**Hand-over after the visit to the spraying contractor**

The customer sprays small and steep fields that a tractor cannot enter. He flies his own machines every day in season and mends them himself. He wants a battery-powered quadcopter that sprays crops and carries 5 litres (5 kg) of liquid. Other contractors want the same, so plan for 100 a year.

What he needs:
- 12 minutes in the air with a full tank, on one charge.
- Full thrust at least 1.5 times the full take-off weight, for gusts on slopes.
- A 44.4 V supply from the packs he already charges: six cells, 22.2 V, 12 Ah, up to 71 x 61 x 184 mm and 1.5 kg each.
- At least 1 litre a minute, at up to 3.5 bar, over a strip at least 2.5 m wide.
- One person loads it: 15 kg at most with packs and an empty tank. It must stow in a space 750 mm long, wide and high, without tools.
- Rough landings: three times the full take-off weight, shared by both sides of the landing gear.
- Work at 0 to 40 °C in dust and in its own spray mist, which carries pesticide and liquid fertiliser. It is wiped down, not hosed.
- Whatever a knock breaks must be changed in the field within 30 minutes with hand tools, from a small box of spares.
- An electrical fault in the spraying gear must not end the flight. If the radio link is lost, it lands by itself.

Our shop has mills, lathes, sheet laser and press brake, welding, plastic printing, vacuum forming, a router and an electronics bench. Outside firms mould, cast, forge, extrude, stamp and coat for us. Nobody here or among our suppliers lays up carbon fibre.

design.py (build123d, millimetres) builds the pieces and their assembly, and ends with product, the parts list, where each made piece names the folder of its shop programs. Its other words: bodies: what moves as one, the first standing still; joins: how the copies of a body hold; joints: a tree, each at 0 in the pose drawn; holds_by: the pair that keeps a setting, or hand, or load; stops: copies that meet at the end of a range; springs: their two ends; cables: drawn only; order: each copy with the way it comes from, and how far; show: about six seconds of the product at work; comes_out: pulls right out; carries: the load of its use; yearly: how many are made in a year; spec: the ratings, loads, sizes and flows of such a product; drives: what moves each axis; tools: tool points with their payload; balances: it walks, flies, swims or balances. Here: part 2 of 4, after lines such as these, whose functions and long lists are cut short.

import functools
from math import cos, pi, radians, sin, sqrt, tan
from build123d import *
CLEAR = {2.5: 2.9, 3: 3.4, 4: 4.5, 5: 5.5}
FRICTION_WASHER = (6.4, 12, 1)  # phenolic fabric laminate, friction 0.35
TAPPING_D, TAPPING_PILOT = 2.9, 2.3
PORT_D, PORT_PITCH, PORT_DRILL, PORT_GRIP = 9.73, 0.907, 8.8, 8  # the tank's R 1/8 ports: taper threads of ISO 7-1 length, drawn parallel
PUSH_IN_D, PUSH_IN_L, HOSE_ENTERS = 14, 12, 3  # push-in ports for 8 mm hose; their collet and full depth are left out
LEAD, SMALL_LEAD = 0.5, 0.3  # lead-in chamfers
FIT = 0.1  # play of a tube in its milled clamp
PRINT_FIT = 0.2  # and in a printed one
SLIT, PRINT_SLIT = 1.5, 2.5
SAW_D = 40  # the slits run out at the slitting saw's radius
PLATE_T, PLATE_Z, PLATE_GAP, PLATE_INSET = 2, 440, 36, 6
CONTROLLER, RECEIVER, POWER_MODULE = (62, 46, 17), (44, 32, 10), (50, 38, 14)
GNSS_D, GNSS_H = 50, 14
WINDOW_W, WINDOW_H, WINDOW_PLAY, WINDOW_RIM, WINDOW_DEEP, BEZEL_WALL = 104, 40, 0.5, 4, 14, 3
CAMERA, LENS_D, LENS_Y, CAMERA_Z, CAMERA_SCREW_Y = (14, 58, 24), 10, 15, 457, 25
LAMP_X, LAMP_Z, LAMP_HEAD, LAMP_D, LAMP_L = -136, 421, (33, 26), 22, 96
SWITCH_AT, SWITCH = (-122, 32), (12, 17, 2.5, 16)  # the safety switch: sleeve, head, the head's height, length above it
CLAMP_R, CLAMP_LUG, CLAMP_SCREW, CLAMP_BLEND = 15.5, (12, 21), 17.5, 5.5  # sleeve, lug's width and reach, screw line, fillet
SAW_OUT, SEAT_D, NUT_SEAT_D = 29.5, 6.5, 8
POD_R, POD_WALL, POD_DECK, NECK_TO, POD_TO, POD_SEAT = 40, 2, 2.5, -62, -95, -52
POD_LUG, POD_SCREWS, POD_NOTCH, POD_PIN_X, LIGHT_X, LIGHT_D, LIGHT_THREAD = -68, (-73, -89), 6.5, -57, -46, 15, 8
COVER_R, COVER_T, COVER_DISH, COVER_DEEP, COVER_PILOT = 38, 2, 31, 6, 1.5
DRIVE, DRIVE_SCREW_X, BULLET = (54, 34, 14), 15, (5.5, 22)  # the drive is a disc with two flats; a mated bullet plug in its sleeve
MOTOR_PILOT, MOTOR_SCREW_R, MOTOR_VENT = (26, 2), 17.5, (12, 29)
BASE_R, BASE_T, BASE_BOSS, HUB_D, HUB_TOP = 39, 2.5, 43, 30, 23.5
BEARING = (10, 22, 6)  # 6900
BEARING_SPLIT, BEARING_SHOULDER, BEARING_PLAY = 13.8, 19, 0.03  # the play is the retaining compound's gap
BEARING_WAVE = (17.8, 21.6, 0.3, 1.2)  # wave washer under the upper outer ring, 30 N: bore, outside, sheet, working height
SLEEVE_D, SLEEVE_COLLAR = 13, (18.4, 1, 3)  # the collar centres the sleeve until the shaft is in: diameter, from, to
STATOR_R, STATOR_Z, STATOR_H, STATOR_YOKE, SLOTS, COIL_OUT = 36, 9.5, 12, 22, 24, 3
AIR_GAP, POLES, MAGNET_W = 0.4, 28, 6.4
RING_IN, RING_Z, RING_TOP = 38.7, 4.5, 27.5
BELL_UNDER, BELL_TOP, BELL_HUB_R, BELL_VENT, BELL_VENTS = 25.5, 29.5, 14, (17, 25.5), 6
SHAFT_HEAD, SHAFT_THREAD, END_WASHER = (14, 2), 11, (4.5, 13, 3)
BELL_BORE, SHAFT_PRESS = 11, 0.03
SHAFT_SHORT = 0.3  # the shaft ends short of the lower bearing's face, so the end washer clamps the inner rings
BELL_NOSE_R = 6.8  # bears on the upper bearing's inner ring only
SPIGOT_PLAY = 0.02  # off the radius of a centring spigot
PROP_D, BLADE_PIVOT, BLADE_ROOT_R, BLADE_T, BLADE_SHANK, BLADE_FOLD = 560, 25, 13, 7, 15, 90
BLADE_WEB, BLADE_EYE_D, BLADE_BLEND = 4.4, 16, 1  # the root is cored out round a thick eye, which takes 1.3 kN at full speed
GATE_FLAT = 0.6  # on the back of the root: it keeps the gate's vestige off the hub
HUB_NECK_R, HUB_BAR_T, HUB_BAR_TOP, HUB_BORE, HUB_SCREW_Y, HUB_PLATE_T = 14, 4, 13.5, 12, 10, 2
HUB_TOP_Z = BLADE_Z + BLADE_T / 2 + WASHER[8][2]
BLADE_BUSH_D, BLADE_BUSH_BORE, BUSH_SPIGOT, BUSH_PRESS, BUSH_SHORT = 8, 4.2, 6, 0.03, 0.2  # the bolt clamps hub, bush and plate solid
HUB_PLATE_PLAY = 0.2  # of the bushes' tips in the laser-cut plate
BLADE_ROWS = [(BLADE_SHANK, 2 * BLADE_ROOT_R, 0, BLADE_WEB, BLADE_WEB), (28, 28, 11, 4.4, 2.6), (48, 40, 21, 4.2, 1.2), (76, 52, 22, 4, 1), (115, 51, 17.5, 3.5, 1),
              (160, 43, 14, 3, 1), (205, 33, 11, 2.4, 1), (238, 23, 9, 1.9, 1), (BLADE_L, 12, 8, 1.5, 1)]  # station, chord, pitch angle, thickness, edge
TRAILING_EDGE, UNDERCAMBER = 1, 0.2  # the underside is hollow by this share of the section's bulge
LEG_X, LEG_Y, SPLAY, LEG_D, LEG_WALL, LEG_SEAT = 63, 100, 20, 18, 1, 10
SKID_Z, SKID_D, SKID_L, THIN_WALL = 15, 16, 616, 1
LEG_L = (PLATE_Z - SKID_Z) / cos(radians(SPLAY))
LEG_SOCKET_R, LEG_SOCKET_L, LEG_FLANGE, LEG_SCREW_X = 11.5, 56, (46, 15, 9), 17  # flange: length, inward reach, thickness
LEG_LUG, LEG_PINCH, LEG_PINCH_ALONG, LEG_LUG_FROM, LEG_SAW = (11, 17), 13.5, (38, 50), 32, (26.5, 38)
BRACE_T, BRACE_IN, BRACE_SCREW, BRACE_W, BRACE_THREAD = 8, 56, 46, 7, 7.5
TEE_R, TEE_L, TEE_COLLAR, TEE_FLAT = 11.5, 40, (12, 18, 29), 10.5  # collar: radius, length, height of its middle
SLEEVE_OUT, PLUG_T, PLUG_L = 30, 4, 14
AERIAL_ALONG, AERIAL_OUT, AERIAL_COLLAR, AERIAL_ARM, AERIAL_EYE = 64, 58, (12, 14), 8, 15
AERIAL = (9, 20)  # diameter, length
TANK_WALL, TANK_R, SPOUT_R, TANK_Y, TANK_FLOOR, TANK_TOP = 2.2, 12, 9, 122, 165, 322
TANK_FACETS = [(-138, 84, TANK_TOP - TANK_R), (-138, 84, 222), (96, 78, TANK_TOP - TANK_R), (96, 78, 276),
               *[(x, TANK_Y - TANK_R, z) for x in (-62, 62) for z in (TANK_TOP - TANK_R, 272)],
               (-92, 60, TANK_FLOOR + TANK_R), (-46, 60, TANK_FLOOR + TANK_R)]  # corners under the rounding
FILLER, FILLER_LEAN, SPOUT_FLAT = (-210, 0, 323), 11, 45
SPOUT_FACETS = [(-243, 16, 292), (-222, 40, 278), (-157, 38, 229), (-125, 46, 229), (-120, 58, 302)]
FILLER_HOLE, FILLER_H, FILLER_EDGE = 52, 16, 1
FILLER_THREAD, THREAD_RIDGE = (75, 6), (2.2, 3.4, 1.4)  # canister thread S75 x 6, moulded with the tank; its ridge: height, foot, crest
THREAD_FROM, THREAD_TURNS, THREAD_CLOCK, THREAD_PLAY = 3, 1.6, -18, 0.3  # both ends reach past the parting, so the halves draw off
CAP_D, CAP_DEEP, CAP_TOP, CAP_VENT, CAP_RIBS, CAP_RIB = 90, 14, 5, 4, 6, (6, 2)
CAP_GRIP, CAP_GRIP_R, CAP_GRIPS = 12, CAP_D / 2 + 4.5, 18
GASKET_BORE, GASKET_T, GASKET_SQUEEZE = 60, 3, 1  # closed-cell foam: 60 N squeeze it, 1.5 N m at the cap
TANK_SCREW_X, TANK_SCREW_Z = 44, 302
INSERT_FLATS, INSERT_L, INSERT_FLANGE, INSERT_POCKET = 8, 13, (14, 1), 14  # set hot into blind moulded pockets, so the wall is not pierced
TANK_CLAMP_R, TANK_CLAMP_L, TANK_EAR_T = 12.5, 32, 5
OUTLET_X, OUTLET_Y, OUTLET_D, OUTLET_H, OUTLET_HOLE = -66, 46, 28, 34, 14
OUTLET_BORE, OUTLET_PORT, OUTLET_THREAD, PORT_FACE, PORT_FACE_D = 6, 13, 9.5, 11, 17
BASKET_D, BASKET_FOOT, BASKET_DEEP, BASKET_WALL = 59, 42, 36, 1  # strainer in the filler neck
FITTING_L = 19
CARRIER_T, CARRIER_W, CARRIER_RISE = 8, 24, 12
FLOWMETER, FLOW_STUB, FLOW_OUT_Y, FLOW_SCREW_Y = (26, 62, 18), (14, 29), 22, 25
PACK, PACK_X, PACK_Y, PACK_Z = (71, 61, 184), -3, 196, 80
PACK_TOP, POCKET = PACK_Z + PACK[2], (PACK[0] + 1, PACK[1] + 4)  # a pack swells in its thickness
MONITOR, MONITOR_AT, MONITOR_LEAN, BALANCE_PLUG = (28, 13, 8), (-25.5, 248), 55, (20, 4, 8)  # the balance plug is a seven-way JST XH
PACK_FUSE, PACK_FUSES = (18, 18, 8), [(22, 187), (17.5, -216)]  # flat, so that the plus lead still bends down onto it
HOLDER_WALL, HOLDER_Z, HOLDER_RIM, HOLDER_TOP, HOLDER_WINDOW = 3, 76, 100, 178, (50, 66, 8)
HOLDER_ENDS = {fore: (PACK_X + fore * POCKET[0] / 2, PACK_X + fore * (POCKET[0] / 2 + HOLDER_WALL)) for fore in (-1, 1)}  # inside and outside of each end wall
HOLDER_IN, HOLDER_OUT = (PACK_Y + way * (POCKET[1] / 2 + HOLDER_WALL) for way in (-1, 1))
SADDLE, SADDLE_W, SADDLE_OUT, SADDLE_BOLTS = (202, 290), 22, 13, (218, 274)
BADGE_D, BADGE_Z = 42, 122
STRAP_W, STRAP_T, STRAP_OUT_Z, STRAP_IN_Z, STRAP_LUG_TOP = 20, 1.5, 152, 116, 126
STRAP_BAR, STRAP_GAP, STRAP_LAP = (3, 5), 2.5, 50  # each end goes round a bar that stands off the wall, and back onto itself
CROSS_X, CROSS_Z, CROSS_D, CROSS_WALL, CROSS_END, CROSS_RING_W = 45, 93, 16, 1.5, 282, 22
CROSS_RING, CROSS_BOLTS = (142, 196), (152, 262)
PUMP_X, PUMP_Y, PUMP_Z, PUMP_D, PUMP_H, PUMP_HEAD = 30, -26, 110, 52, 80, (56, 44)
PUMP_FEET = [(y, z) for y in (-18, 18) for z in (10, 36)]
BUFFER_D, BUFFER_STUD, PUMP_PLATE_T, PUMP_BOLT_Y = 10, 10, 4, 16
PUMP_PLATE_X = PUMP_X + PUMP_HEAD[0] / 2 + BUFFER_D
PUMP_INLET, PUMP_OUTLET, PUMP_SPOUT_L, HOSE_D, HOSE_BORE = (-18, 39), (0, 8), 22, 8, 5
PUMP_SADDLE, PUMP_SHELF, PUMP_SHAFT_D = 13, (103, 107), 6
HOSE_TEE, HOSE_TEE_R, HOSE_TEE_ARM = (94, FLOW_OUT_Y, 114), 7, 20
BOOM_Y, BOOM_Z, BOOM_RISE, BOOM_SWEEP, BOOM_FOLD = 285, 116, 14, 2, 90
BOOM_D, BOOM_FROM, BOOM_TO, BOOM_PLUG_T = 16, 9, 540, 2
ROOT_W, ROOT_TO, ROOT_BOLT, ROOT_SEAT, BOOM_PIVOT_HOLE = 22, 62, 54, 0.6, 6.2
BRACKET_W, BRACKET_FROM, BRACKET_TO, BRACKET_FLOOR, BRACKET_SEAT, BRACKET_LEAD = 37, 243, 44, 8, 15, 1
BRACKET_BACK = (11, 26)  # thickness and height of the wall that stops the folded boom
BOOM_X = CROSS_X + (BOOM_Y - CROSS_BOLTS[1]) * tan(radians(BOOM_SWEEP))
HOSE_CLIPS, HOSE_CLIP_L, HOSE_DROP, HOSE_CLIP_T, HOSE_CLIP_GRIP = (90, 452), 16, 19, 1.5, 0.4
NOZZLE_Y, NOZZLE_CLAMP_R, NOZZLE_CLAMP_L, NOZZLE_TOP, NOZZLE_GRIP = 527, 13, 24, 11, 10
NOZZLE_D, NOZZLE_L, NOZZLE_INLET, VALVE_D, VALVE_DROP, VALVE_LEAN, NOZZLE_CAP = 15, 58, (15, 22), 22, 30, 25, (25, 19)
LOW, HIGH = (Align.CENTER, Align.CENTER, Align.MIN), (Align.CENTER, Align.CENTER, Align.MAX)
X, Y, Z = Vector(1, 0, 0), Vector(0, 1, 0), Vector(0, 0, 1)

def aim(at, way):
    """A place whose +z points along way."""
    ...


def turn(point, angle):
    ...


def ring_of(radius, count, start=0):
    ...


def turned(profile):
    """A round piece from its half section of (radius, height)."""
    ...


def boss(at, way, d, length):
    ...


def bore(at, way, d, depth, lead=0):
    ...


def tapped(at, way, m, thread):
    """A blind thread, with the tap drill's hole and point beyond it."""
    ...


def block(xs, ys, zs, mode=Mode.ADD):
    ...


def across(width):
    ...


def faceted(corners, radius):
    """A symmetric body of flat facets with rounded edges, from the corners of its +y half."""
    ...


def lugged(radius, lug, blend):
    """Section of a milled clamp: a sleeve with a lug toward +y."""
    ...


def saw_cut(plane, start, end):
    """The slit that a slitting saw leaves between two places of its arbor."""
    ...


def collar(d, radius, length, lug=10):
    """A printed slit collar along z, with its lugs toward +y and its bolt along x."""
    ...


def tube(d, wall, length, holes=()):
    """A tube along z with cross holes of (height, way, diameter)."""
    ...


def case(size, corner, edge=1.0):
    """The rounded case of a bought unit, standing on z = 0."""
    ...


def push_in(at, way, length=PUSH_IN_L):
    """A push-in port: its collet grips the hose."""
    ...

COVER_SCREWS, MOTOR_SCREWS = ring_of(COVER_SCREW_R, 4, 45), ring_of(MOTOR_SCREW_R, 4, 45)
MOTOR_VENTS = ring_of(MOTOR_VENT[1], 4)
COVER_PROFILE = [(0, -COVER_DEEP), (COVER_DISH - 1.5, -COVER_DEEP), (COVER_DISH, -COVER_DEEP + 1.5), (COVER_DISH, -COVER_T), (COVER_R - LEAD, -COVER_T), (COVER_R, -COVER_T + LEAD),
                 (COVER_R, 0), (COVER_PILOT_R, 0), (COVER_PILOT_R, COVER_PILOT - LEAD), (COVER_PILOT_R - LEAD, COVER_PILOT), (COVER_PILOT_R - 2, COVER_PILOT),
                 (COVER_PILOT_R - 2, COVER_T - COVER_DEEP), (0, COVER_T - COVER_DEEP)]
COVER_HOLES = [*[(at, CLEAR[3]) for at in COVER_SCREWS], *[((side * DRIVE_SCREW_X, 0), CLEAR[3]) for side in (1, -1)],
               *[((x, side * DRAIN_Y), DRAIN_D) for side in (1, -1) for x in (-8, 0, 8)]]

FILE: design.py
def make_pod_cover():
    with BuildPart() as cover:
        add(turned(COVER_PROFILE))
        for (x, y), d in COVER_HOLES:
            bore((x, y, -COVER_DEEP), Z, d, COVER_DEEP)
    return cover.part


# ---- Motor: origin on its mounting face
SEAT_R, SHAFT_R, BELL_BORE_R = (BEARING[1] + BEARING_PLAY) / 2, BEARING[0] / 2, BELL_BORE / 2
BEARING_Z = (-MOTOR_PILOT[1], HUB_TOP - BEARING[2])
WAVE_Z = BEARING_Z[1] - BEARING_WAVE[3]  # the upper outer ring has no shoulder: it is bonded where the wave washer holds it
SPIGOT_R = MOTOR_PILOT[0] / 2 - SPIGOT_PLAY
BASE_PROFILE = [(SEAT_R + SMALL_LEAD, BEARING_Z[0]), (SPIGOT_R - SMALL_LEAD, BEARING_Z[0]), (SPIGOT_R, BEARING_Z[0] + SMALL_LEAD),
                (SPIGOT_R, 0), (BASE_R, 0), (BASE_R, BASE_T), (BASE_BOSS / 2, BASE_T),
                (BASE_BOSS / 2, STATOR_Z), (HUB_D / 2 - SPIGOT_PLAY, STATOR_Z), (HUB_D / 2 - SPIGOT_PLAY, HUB_TOP - LEAD),
                (HUB_D / 2 - SPIGOT_PLAY - LEAD, HUB_TOP), (SEAT_R + SMALL_LEAD, HUB_TOP), (SEAT_R, HUB_TOP - SMALL_LEAD),
                (SEAT_R, WAVE_Z), (BEARING_SHOULDER / 2, WAVE_Z), (BEARING_SHOULDER / 2, BEARING_Z[0] + BEARING[2]),
                (SEAT_R, BEARING_Z[0] + BEARING[2]), (SEAT_R, BEARING_Z[0] + SMALL_LEAD)]


def make_motor_base():
    with BuildPart() as base:
        add(turned(BASE_PROFILE))
        for x, y in MOTOR_SCREWS:
            bore((x, y, 0), Z, 4, STATOR_Z)
        for x, y in MOTOR_VENTS:
            bore((x, y, 0), Z, MOTOR_VENT[0], BASE_T)
    return base.part


BELL_SPIGOT_R = RING_IN - 0.03
BELL_PROFILE = [(BELL_BORE_R + SMALL_LEAD, HUB_TOP), (BELL_NOSE_R, HUB_TOP), (BELL_NOSE_R, HUB_TOP + 1), (BELL_HUB_R, HUB_TOP + 1),
                (BELL_HUB_R + 1, BELL_UNDER), (BELL_SPIGOT_R - SMALL_LEAD, BELL_UNDER),
                (BELL_SPIGOT_R, BELL_UNDER + SMALL_LEAD), (BELL_SPIGOT_R, RING_TOP), (POD_R, RING_TOP), (POD_R, BELL_TOP - 1), (POD_R - 1, BELL_TOP),
                (BELL_BORE_R + LEAD, BELL_TOP), (BELL_BORE_R, BELL_TOP - LEAD), (BELL_BORE_R, HUB_TOP + SMALL_LEAD)]
HUB_SCREWS, BELL_WINDOWS = [(0, HUB_SCREW_Y), (0, -HUB_SCREW_Y)], ring_of(BELL_VENT[1], BELL_VENTS)


def make_motor_bell():
    with BuildPart() as bell:
        add(turned(BELL_PROFILE))
        for places, d in ((HUB_SCREWS, 3), (BELL_WINDOWS, BELL_VENT[0])):
            for x, y in places:
                bore((x, y, BELL_TOP), -Z, d, BELL_TOP - HUB_TOP)
    return bell.part


SHAFT_END, SHAFT_TOP = BEARING_Z[0] + SHAFT_SHORT, BELL_TOP + SHAFT_HEAD[1]
SHAFT_SEAT_R = (BELL_BORE + SHAFT_PRESS) / 2
SHAFT_PROFILE = [(0, SHAFT_END), (SHAFT_R - LEAD, SHAFT_END), (SHAFT_R, SHAFT_END + LEAD), (SHAFT_R, HUB_TOP + LEAD), (SHAFT_SEAT_R, HUB_TOP + 3 * LEAD),
                 (SHAFT_SEAT_R, BELL_TOP), (SHAFT_HEAD[0] / 2 - SPIGOT_PLAY, BELL_TOP),
                 (SHAFT_HEAD[0] / 2 - SPIGOT_PLAY, SHAFT_TOP - LEAD), (SHAFT_HEAD[0] / 2 - SPIGOT_PLAY - LEAD, SHAFT_TOP), (0, SHAFT_TOP)]


def make_motor_shaft():
    with BuildPart() as shaft:
        add(turned(SHAFT_PROFILE))
        tapped((0, 0, SHAFT_END), Z, 4, SHAFT_THREAD)
    return shaft.part


SLEEVE_L, SLEEVE_BORE = BEARING_Z[1] - BEARING_Z[0] - BEARING[2], BEARING[0] + 0.2
SLEEVE_PROFILE = [(SLEEVE_BORE / 2, 0), (SLEEVE_D / 2, 0), (SLEEVE_D / 2, SLEEVE_COLLAR[1]), *[(SLEEVE_COLLAR[0] / 2, z) for z in SLEEVE_COLLAR[1:]],
                  (SLEEVE_D / 2, SLEEVE_COLLAR[2]), (SLEEVE_D / 2, SLEEVE_L), (SLEEVE_BORE / 2 + SMALL_LEAD, SLEEVE_L), (SLEEVE_BORE / 2, SLEEVE_L - SMALL_LEAD)]


def make_bearing_sleeve():
    return turned(SLEEVE_PROFILE)


def make_end_washer():
    return washer(*END_WASHER)


def make_stator():
    with BuildPart() as stator:
        with BuildSketch():
            Circle(STATOR_R)
            Circle(STATOR_R - 1.5, mode=Mode.SUBTRACT)
            with PolarLocations(STATOR_R, SLOTS, 180 / SLOTS):
                Rectangle(4, 2, mode=Mode.SUBTRACT)
            Circle(STATOR_YOKE)
            Circle(HUB_D / 2, mode=Mode.SUBTRACT)
            with PolarLocations((STATOR_YOKE + STATOR_R - 2) / 2, SLOTS):
                Rectangle(STATOR_R - STATOR_YOKE, 2.6)
        extrude(amount=STATOR_H)
        with PolarLocations((STATOR_YOKE + STATOR_R - 1) / 2, SLOTS), Locations((0, 0, STATOR_H / 2)):  # one coil a tooth
            Box(STATOR_R - STATOR_YOKE - 3, 5.6, STATOR_H + 2 * COIL_OUT)
    return stator.part


def make_magnet_ring():
    with BuildPart() as ring:
        add(tube(2 * POD_R, POD_R - RING_IN, RING_TOP - RING_Z))
        with BuildSketch(Plane.XY.offset(STATOR_Z - RING_Z - 0.5)):
            with PolarLocations(STATOR_R + AIR_GAP, POLES):
                Rectangle(RING_IN - STATOR_R, MAGNET_W, align=(Align.MIN, Align.CENTER))
        extrude(amount=STATOR_H + 1)
    return ring.part


# ---- Propeller: origin on the bell
# Blades are weighed and paired to 0.05 g. Each propeller is then balanced on a mandrel by sanding the heavy blade's underside, and each bell with putty inside its rim
HUB_BLOCK_X = BLADE_PIVOT - BLADE_ROOT_R - 0.1
HUB_W, HUB_RECESS = 2 * HUB_NECK_R + 1, SHAFT_HEAD[1] + 0.5
BLADE_PIVOTS = [(BLADE_PIVOT, 0), (-BLADE_PIVOT, 0)]


def hub_plan(pivot_d):
    """Widest in the middle, round at the blade pivots."""
    with BuildSketch() as plan:
        with BuildLine():
            end = CenterArc((BLADE_PIVOT, 0), BLADE_ROOT_R, -72, 144)
            other = CenterArc((-BLADE_PIVOT, 0), BLADE_ROOT_R, 108, 144)
            Polyline(end @ 1, (HUB_BLOCK_X, HUB_W / 2), (-HUB_BLOCK_X, HUB_W / 2), other @ 0)
            Polyline(other @ 1, (-HUB_BLOCK_X, -HUB_W / 2), (HUB_BLOCK_X, -HUB_W / 2), end @ 0)
        make_face()
        for places, d in ((BLADE_PIVOTS, pivot_d), (HUB_SCREWS, CLEAR[3])):
            with Locations(places):
                Circle(d / 2, mode=Mode.SUBTRACT)
    return plan.sketch


def make_propeller_hub():
    with BuildPart() as hub:
        Cylinder(HUB_NECK_R, HUB_BAR_TOP - HUB_BAR_T, align=LOW)
        with BuildSketch(Plane.XY.offset(HUB_BAR_TOP - HUB_BAR_T)):
            add(hub_plan(BUSH_SPIGOT))
        extrude(amount=HUB_BAR_T)
        for x, y in BLADE_PIVOTS:
            bore((x, y, HUB_BAR_TOP), -Z, BUSH_SPIGOT, HUB_BAR_T, SMALL_LEAD)
        block(across(2 * HUB_BLOCK_X), across(HUB_W), (HUB_BAR_TOP, HUB_TOP_Z))  # stops the folded blades
        bore((0, 0, 0), Z, HUB_BORE, HUB_TOP_Z)
        bore((0, 0, 0), Z, SHAFT_HEAD[0], HUB_RECESS, SMALL_LEAD)
        for x, y in HUB_SCREWS:
            bore((x, y, 0), Z, CLEAR[3], HUB_TOP_Z)
    return hub.part


def make_hub_plate():
    with BuildPart() as plate:
        extrude(hub_plan(BUSH_SPIGOT + HUB_PLATE_PLAY), amount=HUB_PLATE_T, dir=Z)
    return plate.part


BUSH_L, BUSH_SPIGOT_R = HUB_TOP_Z - HUB_BAR_TOP, (BUSH_SPIGOT + BUSH_PRESS) / 2
BUSH_FOOT, BUSH_TIP = BUSH_SHORT - HUB_BAR_T, BUSH_L + HUB_PLATE_T - BUSH_SHORT
BUSH_PROFILE = [(BLADE_BUSH_BORE / 2, BUSH_FOOT), (BUSH_SPIGOT_R - SMALL_LEAD, BUSH_FOOT), (BUSH_SPIGOT_R, BUSH_FOOT + SMALL_LEAD), (BUSH_SPIGOT_R, 0), (BLADE_BUSH_D / 2, 0),
                (BLADE_BUSH_D / 2, BUSH_L - SMALL_LEAD), (BLADE_BUSH_D / 2 - SMALL_LEAD, BUSH_L), (BUSH_SPIGOT / 2, BUSH_L), (BUSH_SPIGOT / 2, BUSH_TIP - SMALL_LEAD),
                (BUSH_SPIGOT / 2 - SMALL_LEAD, BUSH_TIP), (BLADE_BUSH_BORE / 2, BUSH_TIP)]


def make_blade_bush():
    """Pressed into the hub first, it pilots the washers, the blade and the plate. Origin on the hub's bar."""
    return turned(BUSH_PROFILE)


def blade_section(x, chord, angle, thick, edge):
    """An aerofoil with a land at each edge; the leading edge is at +y."""
    rise, nose = tan(radians(angle)), chord / 2 if angle == 0 else min(chord / 2, BLADE_ROOT_R + chord / 6)
    tail_edge = edge if edge > 2 else TRAILING_EDGE

    def point(share, side, bulge):
        y = nose - share * chord
        land = (edge + (tail_edge - edge) * share) / 2
        return Vector(x, y, y * rise + side * (land + bulge * (thick - edge) * (1 + UNDERCAMBER if side > 0 else -UNDERCAMBER)))

    upper, lower = ([point(share, side, bulge) for share, bulge in ((0, 0), (0.12, 0.65), (0.35, 1), (0.7, 0.65), (1, 0))] for side in (1, -1))
    steps = [0, 0.12, 0.35, 0.7, 1]
    return Wire([Edge.make_spline(upper, parameters=steps), Edge.make_line(upper[-1], lower[-1]),
                 Edge.make_spline(lower[::-1], parameters=[1 - t for t in steps[::-1]]), Edge.make_line(lower[0], upper[0])])


@functools.cache
def make_blade_ccw():
    with BuildPart() as blade:
        with BuildSketch():
            Circle(BLADE_ROOT_R)
            Rectangle(BLADE_SHANK, 2 * BLADE_ROOT_R, align=(Align.MIN, Align.CENTER))
            with Locations((-BLADE_ROOT_R, 0)):
                Rectangle(2 * GATE_FLAT, BLADE_ROOT_R, mode=Mode.SUBTRACT)
        extrude(amount=BLADE_WEB / 2, both=True)
        Cylinder(BLADE_EYE_D / 2, BLADE_T)
        fillet(blade.edges(Select.NEW), BLADE_BLEND)
        Cylinder((BLADE_BUSH_D + PRINT_FIT) / 2, BLADE_T, mode=Mode.SUBTRACT)
        add(Solid.make_loft([blade_section(*row) for row in BLADE_ROWS]))
    return blade.part


def make_blade_cw():
    with BuildPart() as blade:
        add(mirror(make_blade_ccw(), Plane.XZ, mode=Mode.PRIVATE))
    return blade.part


# ---- Landing gear: z up a leg, y outward
LEGS = Pos(0, LEG_Y, PLATE_Z) * Rot(SPLAY, 0, 0)  # the plane of the right-hand legs


def under_plate(inward, drop):
    """A point of the leg socket's side view, from its place under the plate."""
    return turn((-inward, -drop), -SPLAY)


def make_leg_socket():
    length, reach, thick = LEG_FLANGE
    with BuildPart() as socket:
        with BuildSketch(Plane.XY.offset(-LEG_SOCKET_L)) as section:
            add(lugged(LEG_SOCKET_R, LEG_LUG, CLAMP_BLEND))
            Rectangle(BRACE_T, BRACE_IN, align=(Align.CENTER, Align.MAX))
            fillet([v for v in section.vertices() if abs(abs(v.X) - BRACE_T / 2) < 0.01 and -LEG_SOCKET_R < v.Y < 0], CLAMP_BLEND)
        extrude(amount=LEG_SOCKET_L - thick)
        block(across(length), (-reach, LEG_SOCKET_R), (-thick, BRACE_IN))
        block(across(BRACE_T), (-BRACE_IN, 0), (-thick, BRACE_IN))
        with BuildSketch(Plane.YZ) as side:
            Polygon(under_plate(BRACE_IN, 0), under_plate(BRACE_IN, BRACE_W), (-LEG_SOCKET_R, -LEG_SOCKET_L), (LEG_LUG[1], -LEG_SOCKET_L),
                    (LEG_LUG[1], -LEG_LUG_FROM), (LEG_SOCKET_R, -LEG_LUG_FROM + LEG_LUG[1] - LEG_SOCKET_R), (LEG_SOCKET_R, -LEG_SOCKET_R * tan(radians(SPLAY))), align=None)
            fillet([v for v in side.vertices() if abs(v.X - LEG_SOCKET_R) < 0.01 and v.Y < -thick], CLAMP_BLEND)
            with BuildSketch(mode=Mode.SUBTRACT) as window:
                Polygon(under_plate(BRACE_SCREW, BRACE_W - 1), (-reach - 2, -LEG_SOCKET_L + 20), (-reach - 2, 0), align=None)
                fillet(window.vertices(), 3.5)
        extrude(amount=length / 2, both=True, mode=Mode.INTERSECT)
        bore((0, 0, -LEG_SOCKET_L), Z, LEG_D + FIT, LEG_SOCKET_L - LEG_SEAT, LEAD)
        saw_cut(Plane.YZ, (LEG_SAW[0], -LEG_SOCKET_L - SAW_D), (LEG_SAW[0], -LEG_SAW[1]))
        for along in LEG_PINCH_ALONG:
            bore((LEG_LUG[0] / 2, LEG_PINCH, -along), X, SEAT_D, LEG_SOCKET_R)
            bore((0, LEG_PINCH, -along), X, CLEAR[3], LEG_SOCKET_R)
            bore((0, LEG_PINCH, -along), -X, 3, LEG_SOCKET_R)
        down = Vector(0, *under_plate(0, 1))
        for x in (-LEG_SCREW_X, LEG_SCREW_X):
            bore((x, 0, 0), down, 4, 2 * thick)
        tapped((0, *under_plate(BRACE_SCREW, 0)), down, 4, BRACE_THREAD)
    return socket.part


LEG_TUBE_L = round(LEG_L - 2 * LEG_SEAT)
LEG_HOLES = [(LEG_SEAT + LEG_TUBE_L - along, Y, CLEAR[3]) for along in SADDLE_BOLTS]
SKID_HOLES = [(SKID_L / 2 + fore * LEG_X, Y, CLEAR[3]) for fore in (-1, 1)]
CROSS_HOLES = [*[(CROSS_END + side * y, way, CLEAR[3]) for side in (1, -1) for y, way in zip(CROSS_BOLTS, (Y, X))],
               *[(CROSS_END + PUMP_Y + side * PUMP_BOLT_Y, X, CLEAR[3]) for side in (1, -1)]]
BOOM_HOLES = [(ROOT_BOLT - BOOM_FROM, X, CLEAR[3])]
SKID_SLEEVE_L, SLEEVE_WALL = SKID_L / 2 - LEG_X - TEE_L / 2, (SLEEVE_OUT - SKID_D - FIT) / 2
BOOM_TUBE_L = BOOM_TO - BOOM_FROM


def make_leg():
    return tube(LEG_D, LEG_WALL, LEG_TUBE_L, LEG_HOLES)


def make_skid():
    return tube(SKID_D, THIN_WALL, SKID_L, SKID_HOLES)


def make_cross_tube():
    return tube(CROSS_D, CROSS_WALL, 2 * CROSS_END, CROSS_HOLES)


def make_boom_tube():
    return tube(BOOM_D, THIN_WALL, BOOM_TUBE_L, BOOM_HOLES)


def make_skid_sleeve():
    return tube(SLEEVE_OUT, SLEEVE_WALL, SKID_SLEEVE_L)


def plug_profile(tube_d, flange, thick):
    r, rim = (tube_d - FIT) / 2 - THIN_WALL, flange / 2
    return [(0, -PLUG_L), (r - 1, -PLUG_L), (r, 2 - PLUG_L), (r, 0), (rim, 0), (rim, thick / 2), (rim - thick / 2, thick), (0, thick)]


SKID_PLUG_PROFILE, BOOM_PLUG_PROFILE = plug_profile(SKID_D, SLEEVE_OUT, PLUG_T), plug_profile(BOOM_D, BOOM_D, BOOM_PLUG_T)


def make_skid_plug():
    return turned(SKID_PLUG_PROFILE)


def make_boom_plug():
    return turned(BOOM_PLUG_PROFILE)


def make_aerial_holder():
    """Origin on the leg's axis; the arm holds the aerial out, clear of the frame."""
    radius, length = AERIAL_COLLAR
    with BuildPart() as holder:
        with BuildSketch():
            with Locations((0, radius - 2)):
                Rectangle(AERIAL_ARM, AERIAL_OUT - radius + 2, align=(Align.CENTER, Align.MIN))
            with Locations((0, AERIAL_OUT)):
                Circle(AERIAL_EYE / 2)
        extrude(amount=length / 2, both=True)
        bore((0, AERIAL_OUT, length / 2), -Z, AERIAL[0] + PRINT_FIT, length, LEAD)
        with Locations(Rot(0, 0, 180)):
            add(collar(LEG_D, radius, length))
    return holder.part


def make_skid_tee():
    """Origin on the skid's axis."""
    radius, length, middle = TEE_COLLAR
    with BuildPart() as tee:
        boss((-TEE_L / 2, 0, 0), X, 2 * TEE_R, TEE_L)
        chamfer(tee.edges().filter_by(GeomType.CIRCLE), 1)
        Cone(TEE_R - 0.5, radius - 0.3, middle - length / 2, align=LOW)
        with Locations((0, 0, middle)):
            add(collar(LEG_D, radius, length))
        bore((0, 0, LEG_L - LEG_SEAT - LEG_TUBE_L), Z, LEG_D + PRINT_FIT, middle)
        for way in (X, -X):
            bore(way * TEE_L / 2, -way, SKID_D + PRINT_FIT, TEE_L / 2, LEAD)
        bore((0, -TEE_R, 0), Y, CLEAR[3], 2 * TEE_R)
        for way in (Y, -Y):
            bore(way * TEE_FLAT, way, NUT_SEAT_D, 3)
    return tee.part


# ---- Tank: drawn where it hangs
FILLER_AT = Pos(*FILLER) * Rot(0, -FILLER_LEAN, 0)
TANK_SCREWS = [(fore * TANK_SCREW_X, side) for side in (1, -1) for fore in (-1, 1)]


@functools.cache
def tank_skin(inset):
    flat = [tuple((FILLER_AT * Pos(x, y, -SPOUT_R)).position) for x, y in ring_of(SPOUT_FLAT, 12, 15) if y > 0]
    with BuildPart() as skin:
        add(faceted(TANK_FACETS, TANK_R - inset))
        add(faceted(flat + SPOUT_FACETS, SPOUT_R - inset))
    return skin.part


TANK_INSERTS = [aim((x, side * TANK_Y, TANK_SCREW_Z), side * Y) for x, side in TANK_SCREWS]
NECK_R, CAP_Z = FILLER_THREAD[0] / 2 - THREAD_RIDGE[0], FILLER_H + GASKET_T - GASKET_SQUEEZE
CAP_BORE_R = NECK_R + THREAD_PLAY
CAP_PROFILE = [(CAP_VENT / 2, 0), (CAP_BORE_R, 0), (CAP_BORE_R, 0.7 - CAP_DEEP), (CAP_BORE_R + 0.7, -CAP_DEEP), (CAP_D / 2 - LEAD, -CAP_DEEP),
               (CAP_D / 2, LEAD - CAP_DEEP), (CAP_D / 2, CAP_TOP - 1), (CAP_D / 2 - 1, CAP_TOP), (CAP_VENT / 2, CAP_TOP)]


def thread_ridge(start, turns, play=0):
    """The neck's thread from a height up; with play it is the cap's groove, whose lower flank bears."""
    (high, foot, crest), root = THREAD_RIDGE, NECK_R - LEAD
    with BuildPart() as ridge:
        with BuildLine() as path:
            Helix(FILLER_THREAD[1], turns * FILLER_THREAD[1], NECK_R, center=(0, 0, start))
        with BuildSketch(Plane.XZ):
            half = [(root, foot / 2 + LEAD * (foot - crest) / (2 * high)), (NECK_R + high + play, crest / 2 - play * (foot - crest) / (2 * high))]
            Polygon(*[(r, start - z - play / 3) for r, z in half], *[(r, start + z + 2 * play) for r, z in reversed(half)], align=None)
        sweep(path=path.line, is_frenet=True)
    return ridge.part


def filler_neck(inset):
    with BuildPart() as neck:
        boss((0, 0, -SPOUT_R / 2), Z, 2 * (NECK_R - inset), SPOUT_R / 2 + FILLER_H - inset)
        if not inset:
            fillet(neck.edges().group_by(Axis.Z)[-1], FILLER_EDGE)
            add(thread_ridge(THREAD_FROM, THREAD_TURNS))
    return FILLER_AT * Rot(0, 0, THREAD_CLOCK) * neck.part


def insert_body(length, wall=0):
    with BuildPart() as body:
        with BuildSketch():
            RegularPolygon(INSERT_FLATS / 2, 6, major_radius=False)
        extrude(amount=-length)
        if wall:
            offset(amount=wall, kind=Kind.ARC)
    return body.part


@functools.cache
def tank_blank(inset):
    """The moulding's outside with its neck and the inserts' pockets, or the room inside its wall."""
    with BuildPart() as blank:
        add(tank_skin(inset))
        add(filler_neck(inset))
        with Locations(TANK_INSERTS):
            add(insert_body(INSERT_POCKET, inset), mode=Mode.SUBTRACT)
    return blank.part


def make_tank():
    with BuildPart() as tank:
        add(tank_blank(0))
        add(tank_blank(TANK_WALL), mode=Mode.SUBTRACT)
        with Locations(FILLER_AT * Pos(0, 0, FILLER_H)):
            Cylinder(FILLER_HOLE / 2, 4 * TANK_WALL, mode=Mode.SUBTRACT)
        for side in (1, -1):
            bore((OUTLET_X, side * OUTLET_Y, TANK_FLOOR), Z, OUTLET_HOLE, 2 * TANK_WALL)
    return tank.part

OUTLET_PROFILE = [(0, -OUTLET_H), (OUTLET_D / 2 - 1, -OUTLET_H), (OUTLET_D / 2, 1 - OUTLET_H), (OUTLET_D / 2, 0), (OUTLET_HOLE / 2 - 0.1, 0),
                  (OUTLET_HOLE / 2 - 0.1, 1.5), (OUTLET_HOLE / 2 - 0.6, 2), (OUTLET_BORE / 2, 2), (OUTLET_BORE / 2, -OUTLET_PORT), (0, -OUTLET_PORT)]
PORT_THREAD, PORT_DEEP = PORT_GRIP + 2, PORT_GRIP + 4


def make_tank_outlet():
    port = (PORT_FACE, 0, -OUTLET_PORT)
    with BuildPart() as outlet:
        add(turned(OUTLET_PROFILE))
        bore(port, -X, PORT_D, PORT_THREAD)
        bore(port, -X, PORT_DRILL, PORT_DEEP)
        bore(port, X, PORT_FACE_D, OUTLET_D)
        tapped((0, 0, -OUTLET_H), Z, 4, OUTLET_THREAD)
    return outlet.part


def make_flowmeter_carrier():
    with BuildPart() as carrier:
        with BuildSketch():
            SlotCenterToCenter(2 * OUTLET_Y, CARRIER_W, rotation=90)
        extrude(amount=-CARRIER_T)
        with BuildSketch():
            RectangleRounded(CARRIER_W, FLOWMETER[1], 4)
        extrude(amount=CARRIER_RISE)
        with BuildSketch():  # the flowmeter's inlet slides in from the front
            SlotCenterPoint((-CARRIER_W / 2, 0), (0, 0), FLOW_STUB[0] + 0.6)
            for side in (1, -1):
                with Locations((0, side * OUTLET_Y)):
                    Circle(CLEAR[4] / 2)
                with Locations((0, side * FLOW_SCREW_Y)):
                    Circle(CLEAR[3] / 2)
        extrude(amount=CARRIER_RISE, both=True, mode=Mode.SUBTRACT)
    return carrier.part


TANK_CLAMP_ALONG = (PLATE_Z - TANK_SCREW_Z) / cos(radians(SPLAY))
TANK_CLAMP_Y = LEG_Y + TANK_CLAMP_ALONG * sin(radians(SPLAY))
TANK_EAR_Y = TANK_Y + INSERT_FLANGE[1]


@functools.cache
def make_tank_bracket_a():
    """Origin on the leg's axis; its ear points to -x."""
    ear, screw = TANK_EAR_Y - TANK_CLAMP_Y, TANK_SCREW_X - LEG_X
    with BuildPart() as bracket:
        with BuildSketch(Plane.XZ.offset(-ear)):
            SlotCenterPoint((screw / 2, 0), (0, 0), 18)
            with Locations((screw, 0)):
                Circle(CLEAR[5] / 2, mode=Mode.SUBTRACT)
        extrude(amount=-TANK_EAR_T)
        boss((0, ear, 0), Y, 17, -ear - 4)
        with Locations(Rot(SPLAY, 0, 0)):
            Cylinder(TANK_CLAMP_R - 1, TANK_CLAMP_L, mode=Mode.SUBTRACT)
            add(collar(LEG_D, TANK_CLAMP_R, TANK_CLAMP_L, 14))
    return bracket.part


def mirrored(piece, plane):
    with BuildPart() as other:
        add(piece.mirror(plane))
    return other.part


def make_tank_bracket_b():
    return mirrored(make_tank_bracket_a(), Plane.YZ)


# ---- Pack holders: drawn where the right-hand one sits
@functools.cache
def make_pack_holder_right():
    rear = HOLDER_ENDS[1][0]
    with BuildPart() as holder:
        with BuildSketch(Plane.XY.offset(HOLDER_Z)):
            with Locations((PACK_X, PACK_Y)):
                RectangleRounded(POCKET[0] + 2 * HOLDER_WALL, HOLDER_OUT - HOLDER_IN, 5)
        extrude(amount=HOLDER_TOP - HOLDER_Z)
        with BuildSketch(Plane.YZ):  # windows fore and aft
            with Locations((PACK_Y, (HOLDER_Z + HOLDER_TOP) / 2 - 3)):
                RectangleRounded(*HOLDER_WINDOW)
        extrude(amount=POCKET[0], both=True, mode=Mode.SUBTRACT)
        with BuildSketch(Plane.XZ.offset(-HOLDER_IN)):  # the inner wall is only a lug for the strap
            with Locations((PACK_X, HOLDER_RIM)):
                Rectangle(PACK[0] - 14, HOLDER_TOP, align=(Align.CENTER, Align.MIN))
                Trapezoid(PACK[0] - 22, STRAP_LUG_TOP - HOLDER_RIM, 72, align=(Align.CENTER, Align.MIN), mode=Mode.SUBTRACT)
        extrude(amount=-HOLDER_WALL, mode=Mode.SUBTRACT)
        for fore, wall in HOLDER_ENDS.items():
            with Locations(LEGS):  # a wing to the leg
                block(wall, (-8, SADDLE_OUT - 1), (-SADDLE[1] - 2, -SADDLE[0]))
                block((wall[0], fore * (LEG_X - 5)), (SADDLE_OUT - 6, SADDLE_OUT - 2), (-SADDLE[1], -SADDLE[0]))
                add(Pos(fore * LEG_X, 0, -SADDLE[1]) * saddle())
                bore((fore * LEG_X, 0, -SADDLE[1] - 1), Z, LEG_D, SADDLE[1])
                for along in SADDLE_BOLTS:
                    bore((fore * LEG_X, 0, -along), Y, CLEAR[3], SADDLE_OUT)
            with BuildSketch(Plane.YZ.offset(min(wall))):  # and a gusset outside it
                apex = (LEGS * Pos(0, SADDLE_OUT - 2, -SADDLE_BOLTS[0])).position
                Polygon((PACK_Y - 6, HOLDER_TOP), (HOLDER_OUT - 5, HOLDER_TOP), (apex.Y, apex.Z), align=None)
            extrude(amount=HOLDER_WALL)
        with BuildSketch(Plane.XZ.offset(-CROSS_RING[0])):  # ring for the cross tube
            with Locations((CROSS_X, CROSS_Z)):
                RectangleRounded(CROSS_RING_W, CROSS_RING_W, 7)
        extrude(amount=CROSS_RING[0] - CROSS_RING[1])
        block((rear, CROSS_X), (HOLDER_IN + 5, CROSS_RING[1]), (CROSS_Z - CROSS_RING_W / 2, CROSS_Z + CROSS_RING_W / 2))
        for y, way in zip(CROSS_RING, (Y, -Y)):
            bore((CROSS_X, y, CROSS_Z), way, CROSS_D + PRINT_FIT, HOLDER_OUT - CROSS_RING[0], SMALL_LEAD)
        bore((CROSS_X, CROSS_BOLTS[0], CROSS_Z - CROSS_RING_W / 2), Z, CLEAR[3], CROSS_RING_W)
        with BuildSketch(Plane.XY.offset(PACK_Z)):
            with Locations((PACK_X, PACK_Y)):
                RectangleRounded(*POCKET, 2)
        extrude(amount=HOLDER_TOP - PACK_Z, mode=Mode.SUBTRACT)
        with BuildSketch(Plane.XY.offset(HOLDER_Z)):  # the floor drains
            with Locations((PACK_X, PACK_Y)), GridLocations(PACK[0] / 2 - 2, 0, 2, 1):
                RectangleRounded(PACK[0] / 2 - 8, PACK[1] - 12, 4)
        extrude(amount=PACK_Z - HOLDER_Z, mode=Mode.SUBTRACT)
        boss((PACK_X, HOLDER_OUT, BADGE_Z), Y, BADGE_D, 2)
        bore((PACK_X, HOLDER_OUT + 2, BADGE_Z), -Y, BADGE_D - 6, 1.5)
        for wall, way, z in ((HOLDER_OUT, 1, STRAP_OUT_Z), (HOLDER_IN, -1, STRAP_IN_Z)):  # the strap's bars
            with Locations((PACK_X, wall, z)):
                block(across(STRAP_W + 2 + 2 * STRAP_BAR[0]), (0, way * (STRAP_GAP + STRAP_BAR[0])), across(STRAP_BAR[1]))
                block(across(STRAP_W + 2), (0, way * STRAP_GAP), across(STRAP_BAR[1]), Mode.SUBTRACT)
    return holder.part


def saddle():
    with BuildPart() as half:
        block(across(SADDLE_W), (2, SADDLE_OUT), (0, SADDLE[1] - SADDLE[0]))
        fillet(half.edges().filter_by(Axis.Z).group_by(Axis.Y)[-1], 5)
    return half.part


def make_pack_holder_left():
    return mirrored(make_pack_holder_right(), Plane.XZ)


# ---- Pump bracket: drawn where it sits
PUMP_STUDS = [(PUMP_Y + y, PUMP_Z + z) for y, z in PUMP_FEET]
HOSE_TEE_SCREW = (HOSE_TEE[0] - 11, HOSE_TEE[1] + 11)


def make_pump_bracket():
    ys, back = (PUMP_Y - PUMP_HEAD[0] / 2, PUMP_Y + PUMP_HEAD[0] / 2), PUMP_PLATE_X + PUMP_PLATE_T
    with BuildPart() as bracket:
        with BuildSketch(Plane.XY.offset(PUMP_SHELF[0])) as shelf:
            Polygon((CROSS_X + 2, ys[0]), (back + 14, ys[0]), (HOSE_TEE[0] + 9, HOSE_TEE[1] - 12), (HOSE_TEE[0] + 9, HOSE_TEE[1] + 18),
                    (back + 6, HOSE_TEE[1] + 18), (CROSS_X + PUMP_SADDLE, ys[1]), (CROSS_X + 2, ys[1]), align=None)
            fillet([v for v in shelf.vertices() if v.X > back], 6)
        extrude(amount=PUMP_SHELF[1] - PUMP_SHELF[0], dir=Z)
        block((CROSS_X + 2, CROSS_X + PUMP_SADDLE), ys, (CROSS_Z - 10, PUMP_SHELF[0]))
        with BuildSketch(Plane.YZ.offset(PUMP_PLATE_X)) as wall:
            with Locations((PUMP_Y, PUMP_SHELF[1])):
                Rectangle(PUMP_HEAD[0], PUMP_HEAD[1] + 4, align=(Align.CENTER, Align.MIN))
            fillet(wall.vertices().group_by(Axis.Y)[-1], 8)
            with Locations(PUMP_STUDS):
                Circle(CLEAR[4] / 2, mode=Mode.SUBTRACT)
        extrude(amount=PUMP_PLATE_T)
        with BuildSketch(Plane.XZ.offset(-PUMP_Y)):
            Polygon((back, PUMP_SHELF[1]), (back + 14, PUMP_SHELF[1]), (back, PUMP_SHELF[1] + PUMP_HEAD[1]), align=None)
        extrude(amount=PUMP_PLATE_T / 2, both=True)
        bore((CROSS_X, ys[0], CROSS_Z), Y, CROSS_D, PUMP_HEAD[0])
        for side in (1, -1):
            bore((CROSS_X, PUMP_Y + side * PUMP_BOLT_Y, CROSS_Z), X, CLEAR[3], PUMP_SADDLE)
        boss((*HOSE_TEE_SCREW, PUMP_SHELF[1]), -Z, 8, 9)
        bore((*HOSE_TEE_SCREW, PUMP_SHELF[1]), -Z, TAPPING_PILOT, 9)
    return bracket.part


# ---- Booms: origin on the pivot
SWEEP, RISE = Rot(0, 0, -BOOM_SWEEP), Rot(BOOM_RISE, 0, 0)
BRACKET_GAP = ROOT_W + 2 * (FRICTION_WASHER[2] - ROOT_SEAT) + FIT  # the bolt draws the cheeks in


@functools.cache
def make_boom_bracket_right():
    half, inner = ROOT_W / 2, BRACKET_FROM - BOOM_Y
    socket = Vector(CROSS_X - BOOM_X, 0, CROSS_Z - BOOM_Z)
    under = socket.Z - CROSS_D / 2 - 4
    channel = [turn(p, BOOM_RISE) for p in ((BRACKET_TO, -half - BRACKET_FLOOR), (BRACKET_TO, -4), (BRACKET_TO - 10, half + 1), (-half, half + 1),
                                            (-half, BRACKET_BACK[1]), (-half - BRACKET_BACK[0], BRACKET_BACK[1]))]
    with BuildPart() as bracket:
        with BuildSketch(Plane((0, 0, 0), turn((0, 1), -BOOM_SWEEP), turn((1, 0), -BOOM_SWEEP))) as side:
            Polygon((inner, under), (CROSS_END - BOOM_Y + 5, under), *channel, (inner, 0), align=None)
            fillet(side.vertices(), 2.5)
        extrude(amount=BRACKET_W / 2, both=True)
        with Locations(SWEEP * RISE):
            block(across(BRACKET_GAP), (0, 2 * BRACKET_TO), (-half, ROOT_TO), Mode.SUBTRACT)  # the open boom rests on this floor
            block(across(BRACKET_GAP), (-half, 0), (0, ROOT_TO), Mode.SUBTRACT)  # and the folded one on this wall
            bore((-BRACKET_GAP / 2, 0, 0), X, ROOT_W + 1, BRACKET_GAP)
            bore((-BRACKET_W, 0, 0), X, BOOM_PIVOT_HOLE, 2 * BRACKET_W)
        with BuildSketch(Plane(SWEEP * RISE * Plane.XZ.offset(half).location)):  # lead-in for the root's washers
            flare = [(BRACKET_GAP / 2, half + 1 - BRACKET_LEAD), (BRACKET_GAP / 2 + BRACKET_LEAD, half + 1), (BRACKET_GAP / 2 + BRACKET_LEAD, ROOT_TO)]
            Polygon(*flare, *[(-x, z) for x, z in reversed(flare)], align=None)
        extrude(amount=-half - BRACKET_TO, mode=Mode.SUBTRACT)
        bore(socket + Y * (CROSS_END - BOOM_Y), -Y, CROSS_D + PRINT_FIT, ROOT_TO)
        bolt = socket + Y * (CROSS_BOLTS[1] - BOOM_Y)
        bore(bolt - X * BRACKET_W, X, CLEAR[3], 2 * BRACKET_W)
        for way in (X, -X):
            bore(bolt + way * BRACKET_SEAT, way, NUT_SEAT_D + 1, BRACKET_W / 4)
    return bracket.part


def make_boom_bracket_left():
    return mirrored(make_boom_bracket_right(), Plane.XZ)


def make_boom_root():
    with BuildPart() as root:
        block(across(ROOT_W), (-ROOT_W / 2 + 0.3, ROOT_TO), across(ROOT_W))
        fillet(root.edges().filter_by(Axis.X).group_by(Axis.Y)[0], ROOT_W / 2 - 0.4)
        chamfer(root.faces().sort_by(Axis.Y)[-1].edges(), 1)
        bore((0, ROOT_TO, 0), -Y, BOOM_D + PRINT_FIT, ROOT_TO - BOOM_FROM, LEAD)
        bore((-ROOT_W, 0, 0), X, BOOM_PIVOT_HOLE, 2 * ROOT_W)
        bore((-ROOT_W, ROOT_BOLT, 0), X, CLEAR[3], 2 * ROOT_W)
        for way in (X, -X):
            bore(way * ROOT_W / 2, -way, FRICTION_WASHER[1] + 2 * PRINT_FIT, ROOT_SEAT)
    return root.part


def make_hose_clip():
    """Snaps on the boom from below; the hose is threaded through its eye."""
    eye = HOSE_D / 2 + 0.4
    with BuildPart() as clip:
        with BuildSketch(Plane.XZ):
            Circle((BOOM_D - HOSE_CLIP_GRIP) / 2 + HOSE_CLIP_T)
            Rectangle(HOSE_CLIP_T, HOSE_DROP, align=(Align.CENTER, Align.MAX))
            with Locations((0, -HOSE_DROP)):
                Circle(eye + HOSE_CLIP_T)
            Circle((BOOM_D - HOSE_CLIP_GRIP) / 2, mode=Mode.SUBTRACT)
            Rectangle(BOOM_D - 2, BOOM_D, align=(Align.CENTER, Align.MIN), mode=Mode.SUBTRACT)
            with Locations((0, -HOSE_DROP)):
                Circle(eye, mode=Mode.SUBTRACT)
        extrude(amount=HOSE_CLIP_L / 2, both=True)
    return clip.part


NOZZLE_COLLAR_R, NOZZLE_COLLAR_Z = NOZZLE_D / 2 + 3.5, -NOZZLE_TOP - NOZZLE_GRIP / 2


def make_nozzle_clamp():
    """One collar on the boom's end and one under it for the nozzle's stem."""
    with BuildPart() as clamp:
        add(Rot(90, 0, 0) * collar(BOOM_D, NOZZLE_CLAMP_R, NOZZLE_CLAMP_L))
        boss((0, 0, -NOZZLE_TOP), Z, 2 * NOZZLE_COLLAR_R, NOZZLE_TOP - BOOM_D / 2 - 0.5)
        bore((0, 0, -NOZZLE_TOP), -Z, NOZZLE_D + PRINT_FIT, NOZZLE_GRIP)
        with Locations((0, 0, NOZZLE_COLLAR_Z)):
            add(collar(NOZZLE_D, NOZZLE_COLLAR_R, NOZZLE_GRIP, NOZZLE_GRIP - 1))
        block(across(2 * NOZZLE_CLAMP_R), (0, NOZZLE_CLAMP_L), (-NOZZLE_TOP - 1, -NOZZLE_TOP), Mode.SUBTRACT)  # frees the lower collar's jaws
        block(across(PRINT_SLIT), (0, NOZZLE_CLAMP_L), (-NOZZLE_TOP - NOZZLE_GRIP, -NOZZLE_TOP), Mode.SUBTRACT)
    return clamp.part


# ---- Bought units
def make_flight_controller():
    with BuildPart() as unit:
        add(case(CONTROLLER, 5, 2))
        for side in (1, -1):  # socket rows
            block(across(CONTROLLER[0] - 14), (side * (CONTROLLER[1] / 2 - 1), side * CONTROLLER[1]), (4, 12), Mode.SUBTRACT)
    return unit.part


def make_satellite_receiver():
    with BuildPart() as unit:
        Cylinder(GNSS_D / 2, GNSS_H, align=LOW)
        fillet(unit.edges().group_by(Axis.Z)[-1], 6)
    return unit.part


def make_radio_receiver():
    with BuildPart() as unit:
        add(case(RECEIVER, 3))
        for side in (1, -1):  # sockets for the aerials' leads
            boss((RECEIVER[0] / 2, side * 8, RECEIVER[2] / 2 + 1), (1, side * 0.5, 0), 3, 10)
    return unit.part


def make_aerial():
    with BuildPart() as unit:
        Cylinder(AERIAL[0] / 2, AERIAL[1])
        fillet(unit.edges().filter_by(GeomType.CIRCLE), 2)
    return unit.part


def make_power_module():
    with BuildPart() as unit:
        add(case(POWER_MODULE, 3))
        with Locations((0, 0, POWER_MODULE[2])), GridLocations(0, 5, 1, 6):
            Box(POWER_MODULE[0], 2, 4, mode=Mode.SUBTRACT)
    return unit.part


def make_camera():
    with BuildPart() as unit:
        block((0, CAMERA[0]), across(CAMERA[1]), across(CAMERA[2]))
        fillet(unit.edges().filter_by(Axis.X), 2)
        for side in (1, -1):
            boss((0, side * LENS_Y, 0), -X, LENS_D, BEZEL_WALL + 2)
            bore((-BEZEL_WALL - 2, side * LENS_Y, 0), X, LENS_D - 3, 0.6)
            bore((0, side * CAMERA_SCREW_Y, 0), X, 2.5, 7)
    return unit.part


def make_lamp():
    r, (head, length) = LAMP_D / 2, LAMP_HEAD
    return turned([(0, 5), (head / 2 - 1.5, 5), (head / 2 - 1.5, 4), (head / 2, 4), (head / 2, length - 8), (r, length), (r, LAMP_L - 1), (r - 1, LAMP_L), (0, LAMP_L)])


def make_lamp_lens():
    with BuildPart() as lens:
        Cylinder(LAMP_HEAD[0] / 2 - 1.5, 8, align=HIGH)
        fillet(lens.edges().group_by(Axis.Z)[0], 6.5)
    return lens.part


def make_safety_switch():
    """Origin on the lower plate's underside; its button faces down."""
    d, head, high, length = SWITCH
    return turned([(0, -high - 1), (head / 4, -high - 1), (head / 4, -high), (head / 2 - LEAD, -high), (head / 2, LEAD - high), (head / 2, 0),
                   (d / 2, 0), (d / 2, length), (0, length)])


def make_motor_drive():
    with BuildPart() as unit:
        Cylinder(DRIVE[0] / 2, DRIVE[2], align=LOW)
        Box(*DRIVE, align=LOW, mode=Mode.INTERSECT)
        chamfer(unit.edges().group_by(Axis.Z)[-1], 1)
        for side in (1, -1):
            bore((side * DRIVE_SCREW_X, 0, 0), Z, 3, 6)
    return unit.part


def make_navigation_light():
    with BuildPart() as unit:
        Cylinder(LIGHT_D / 2, 10, align=HIGH)
        fillet(unit.edges().group_by(Axis.Z)[0], 6)
        Cylinder(LIGHT_THREAD / 2, 6, align=LOW)
    return unit.part


def make_pack():
    with BuildPart() as unit:
        Box(*PACK, align=LOW)
        fillet(unit.edges(), 4)
    return unit.part


def make_pack_monitor():
    return case(MONITOR, 4, 2)


def make_pack_fuse():
    return case(PACK_FUSE, 2)


def make_balance_plug():
    return case(BALANCE_PLUG, 0.5, 0.4)


def strap_end(way, wall, rim, bar):
    """The strap's middle line from the pack's top, down behind a bar, round it and back onto itself."""
    t, face = STRAP_T, way * PACK[1] / 2
    near, far, low = wall + way * t / 2, wall + way * (STRAP_GAP + STRAP_BAR[0] + t / 2), bar - (STRAP_BAR[1] + t) / 2
    edge, lap = (face + way * t / 2, PACK_TOP - 1.7), way * (t - 0.1)
    tail = (near + lap + (edge[0] - near) * STRAP_LAP / (edge[1] - rim), rim + STRAP_LAP)
    return [(face - way * 1.7, PACK_TOP + t / 2), edge, (near, rim), (near, low), (far, low), (far, bar + STRAP_BAR[1] / 2), (near + lap, rim), tail]


def make_pack_strap():
    """Origin on the floor, under the middle of the pack."""
    path = strap_end(-1, HOLDER_IN - PACK_Y, STRAP_LUG_TOP, STRAP_IN_Z)[::-1] + strap_end(1, HOLDER_OUT - PACK_Y, HOLDER_TOP, STRAP_OUT_Z)
    with BuildPart() as strap:
        with BuildSketch(Plane.YZ):
            for start, end in zip(path, path[1:]):
                SlotCenterPoint(tuple((a + b) / 2 for a, b in zip(start, end)), end, STRAP_T)
        extrude(amount=STRAP_W / 2, both=True)
    return strap.part


def make_bullet_plug():
    d, length = BULLET
    half = [(0, length / 2), (d / 2 - LEAD, length / 2), (d / 2, length / 2 - LEAD), (d / 2, LEAD)]
    return turned([*half, (d / 2 - LEAD, 0), *[(r, -z) for r, z in reversed(half)]])


def plug_half(size, male):
    """One half of a keyed two-pole plug; the male half's nose enters the other."""
    wide, thick, long = size
    with BuildPart() as half:
        Box(*size, align=LOW)
        chamfer(half.edges().filter_by(Axis.Z).group_by(Axis.X)[0], 0.3 * thick)
        with Locations([(0, side * thick / 2, share * long) for side in (1, -1) for share in (0.48, 0.61, 0.74)]):  # grips
            Box(wide - 8, 1, 0.05 * long, mode=Mode.SUBTRACT)
        Box(wide - 5, thick - 3, long / 3, align=HIGH if male else LOW, mode=Mode.ADD if male else Mode.SUBTRACT)
    return half.part


PUMP_OUT_WAY = Vector(-1, 0, -1.2).normalized()
PUMP_ROTOR = [(PUMP_SHAFT_D, 18, PUMP_H - 4), (PUMP_D - 12, PUMP_HEAD[1] + 8, PUMP_H - 12), (18, 24, 32)]  # shaft, rotor, eccentric: diameter, from, to


def make_pump():
    side, high = PUMP_HEAD
    with BuildPart() as pump:
        add(case((side, side, high), 8, 1.5))
        Cylinder(PUMP_D / 2, PUMP_H, align=LOW)
        chamfer(pump.edges().group_by(Axis.Z)[-1], 3)
        with BuildSketch(Plane.XY.offset(high / 2 - 4)):  # seam of the diaphragm
            Rectangle(2 * side, 2 * side)
            RectangleRounded(side - 1.6, side - 1.6, 7.2, mode=Mode.SUBTRACT)
        extrude(amount=1.2, mode=Mode.SUBTRACT)
        with Locations((0, 0, high + 6)), PolarLocations(PUMP_D / 2, 16):  # cooling ribs
            Box(2, 3, PUMP_H - high - 14, align=LOW, mode=Mode.SUBTRACT)
        push_in((-side / 2, *PUMP_INLET), -X)
        push_in((4 - side / 2, *PUMP_OUTLET), PUMP_OUT_WAY, PUMP_SPOUT_L)
        for (d, low, top), play in zip(PUMP_ROTOR, (0.06, 2, 6)):
            bore((0, 0, low - 0.1), Z, d + play, top - low + 0.2)
        bore((0, 0, PUMP_H), -Z, 2, 5)  # breather
        for y, z in PUMP_FEET:
            bore((side / 2, y, z), -X, 4, BUFFER_STUD + 1)
    return pump.part


def make_pump_rotor():
    with BuildPart() as rotor:
        for (d, low, top), throw in zip(PUMP_ROTOR, (0, 0, 1.5)):
            boss((throw, 0, low), Z, d, top - low)
    return rotor.part


def make_rubber_buffer():
    with BuildPart() as buffer:
        Cylinder(BUFFER_D / 2, BUFFER_D, align=LOW)
        boss((0, 0, -BUFFER_STUD), Z, 4, BUFFER_D + 2 * BUFFER_STUD)
    return buffer.part


def make_flowmeter():
    d, drop = FLOW_STUB
    with BuildPart() as unit:
        add(case(FLOWMETER, 4, 2))
        Cylinder(d / 2, drop + d / 2 + 2, align=HIGH)
        fillet(unit.edges().group_by(Axis.Z)[0], 3)
        push_in((0, d / 2, -drop), Y)
        push_in((FLOWMETER[0] / 2, FLOW_OUT_Y, FLOWMETER[2] / 2), X)
        for side in (1, -1):
            bore((0, side * FLOW_SCREW_Y, 0), Z, 3, 6)
    return unit.part


def make_hose_tee():
    with BuildPart() as tee:
        boss((0, -HOSE_TEE_ARM, 0), Y, 2 * HOSE_TEE_R, 2 * HOSE_TEE_ARM)
        boss((0, 0, 0), -X, 2 * HOSE_TEE_R - 0.6, HOSE_TEE_ARM)
        boss((-11, 11, -HOSE_TEE_R), Z, 8, 5)
        block((-11, 0), (0, 11), (-HOSE_TEE_R + 1, -3))
        bore((-11, 11, -HOSE_TEE_R), Z, 3.2, 5)
        for way in (Y, -Y, -X):
            bore(way * HOSE_TEE_ARM, -way, HOSE_D + PRINT_FIT, HOSE_ENTERS + 1)
            bore(way * HOSE_TEE_ARM, -way, HOSE_BORE, HOSE_TEE_ARM + 1)
    return tee.part


def make_tank_fitting():
    with BuildPart() as fitting:
        with BuildSketch(Plane.XY.offset(1)):
            RegularPolygon(PUSH_IN_D / 2 + 0.1, 6, major_radius=False)
        extrude(amount=5)
        boss((0, 0, -PORT_GRIP), Z, PORT_D, PORT_GRIP + 1)
        push_in((0, 0, 6), Z, FITTING_L - 6)
        bore((0, 0, -PORT_GRIP), Z, HOSE_BORE, PORT_GRIP + 6)
    return fitting.part


def make_drain_plug():
    with BuildPart() as plug:
        boss((0, 0, -PORT_GRIP), Z, PORT_D, PORT_GRIP)
        with BuildSketch():
            RegularPolygon(2.5, 6, major_radius=False)
        extrude(amount=-4, mode=Mode.SUBTRACT)
    return plug.part


def make_tank_cap():
    """Origin on its ceiling."""
    with BuildPart() as cap:
        add(turned(CAP_PROFILE))
        for k in (-1, 0, 1):
            add(thread_ridge(THREAD_FROM + k * FILLER_THREAD[1] - CAP_Z, 1, THREAD_PLAY), mode=Mode.SUBTRACT)
        with BuildSketch(Plane.XY.offset(CAP_TOP)) as dished:  # ribs stay between the hollows
            Circle(CAP_D / 2 + 10)
            Circle(CAP_D / 7, mode=Mode.SUBTRACT)
            with PolarLocations(0, CAP_RIBS):
                Rectangle(CAP_D, CAP_RIB[0], align=(Align.MIN, Align.CENTER), mode=Mode.SUBTRACT)
            fillet([v for v in dished.vertices() if Vector(v).length < CAP_D / 4], 3.2)
        extrude(amount=-CAP_RIB[1], mode=Mode.SUBTRACT)
        with PolarLocations(CAP_GRIP_R, CAP_GRIPS, 180 / CAP_GRIPS):  # finger grips
            Cylinder(CAP_GRIP / 2, 3 * CAP_DEEP, mode=Mode.SUBTRACT)
    return cap.part


def make_cap_gasket():
    return washer(GASKET_BORE, 2 * CAP_BORE_R, GASKET_T)


def make_filler_basket():
    """Hangs by its rim on the neck's lip, inside the gasket, and the cap keeps it there. The mesh in its windows is left out"""
    rim, throat, foot, t = BASKET_D / 2, FILLER_HOLE / 2 - 0.3, BASKET_FOOT / 2, BASKET_WALL
    with BuildPart() as basket:
        add(turned([(0, -BASKET_DEEP), (foot, -BASKET_DEEP), (throat, -4), (throat, 0), (rim, 0), (rim, t), (throat - t, t), (throat - t, -4),
                    (foot - t, t - BASKET_DEEP), (0, t - BASKET_DEEP)]))
        with Locations((0, 0, 2 * t - BASKET_DEEP)), PolarLocations(foot, 8):
            Box(12, 13, BASKET_DEEP - 10, align=LOW, mode=Mode.SUBTRACT)
    return basket.part
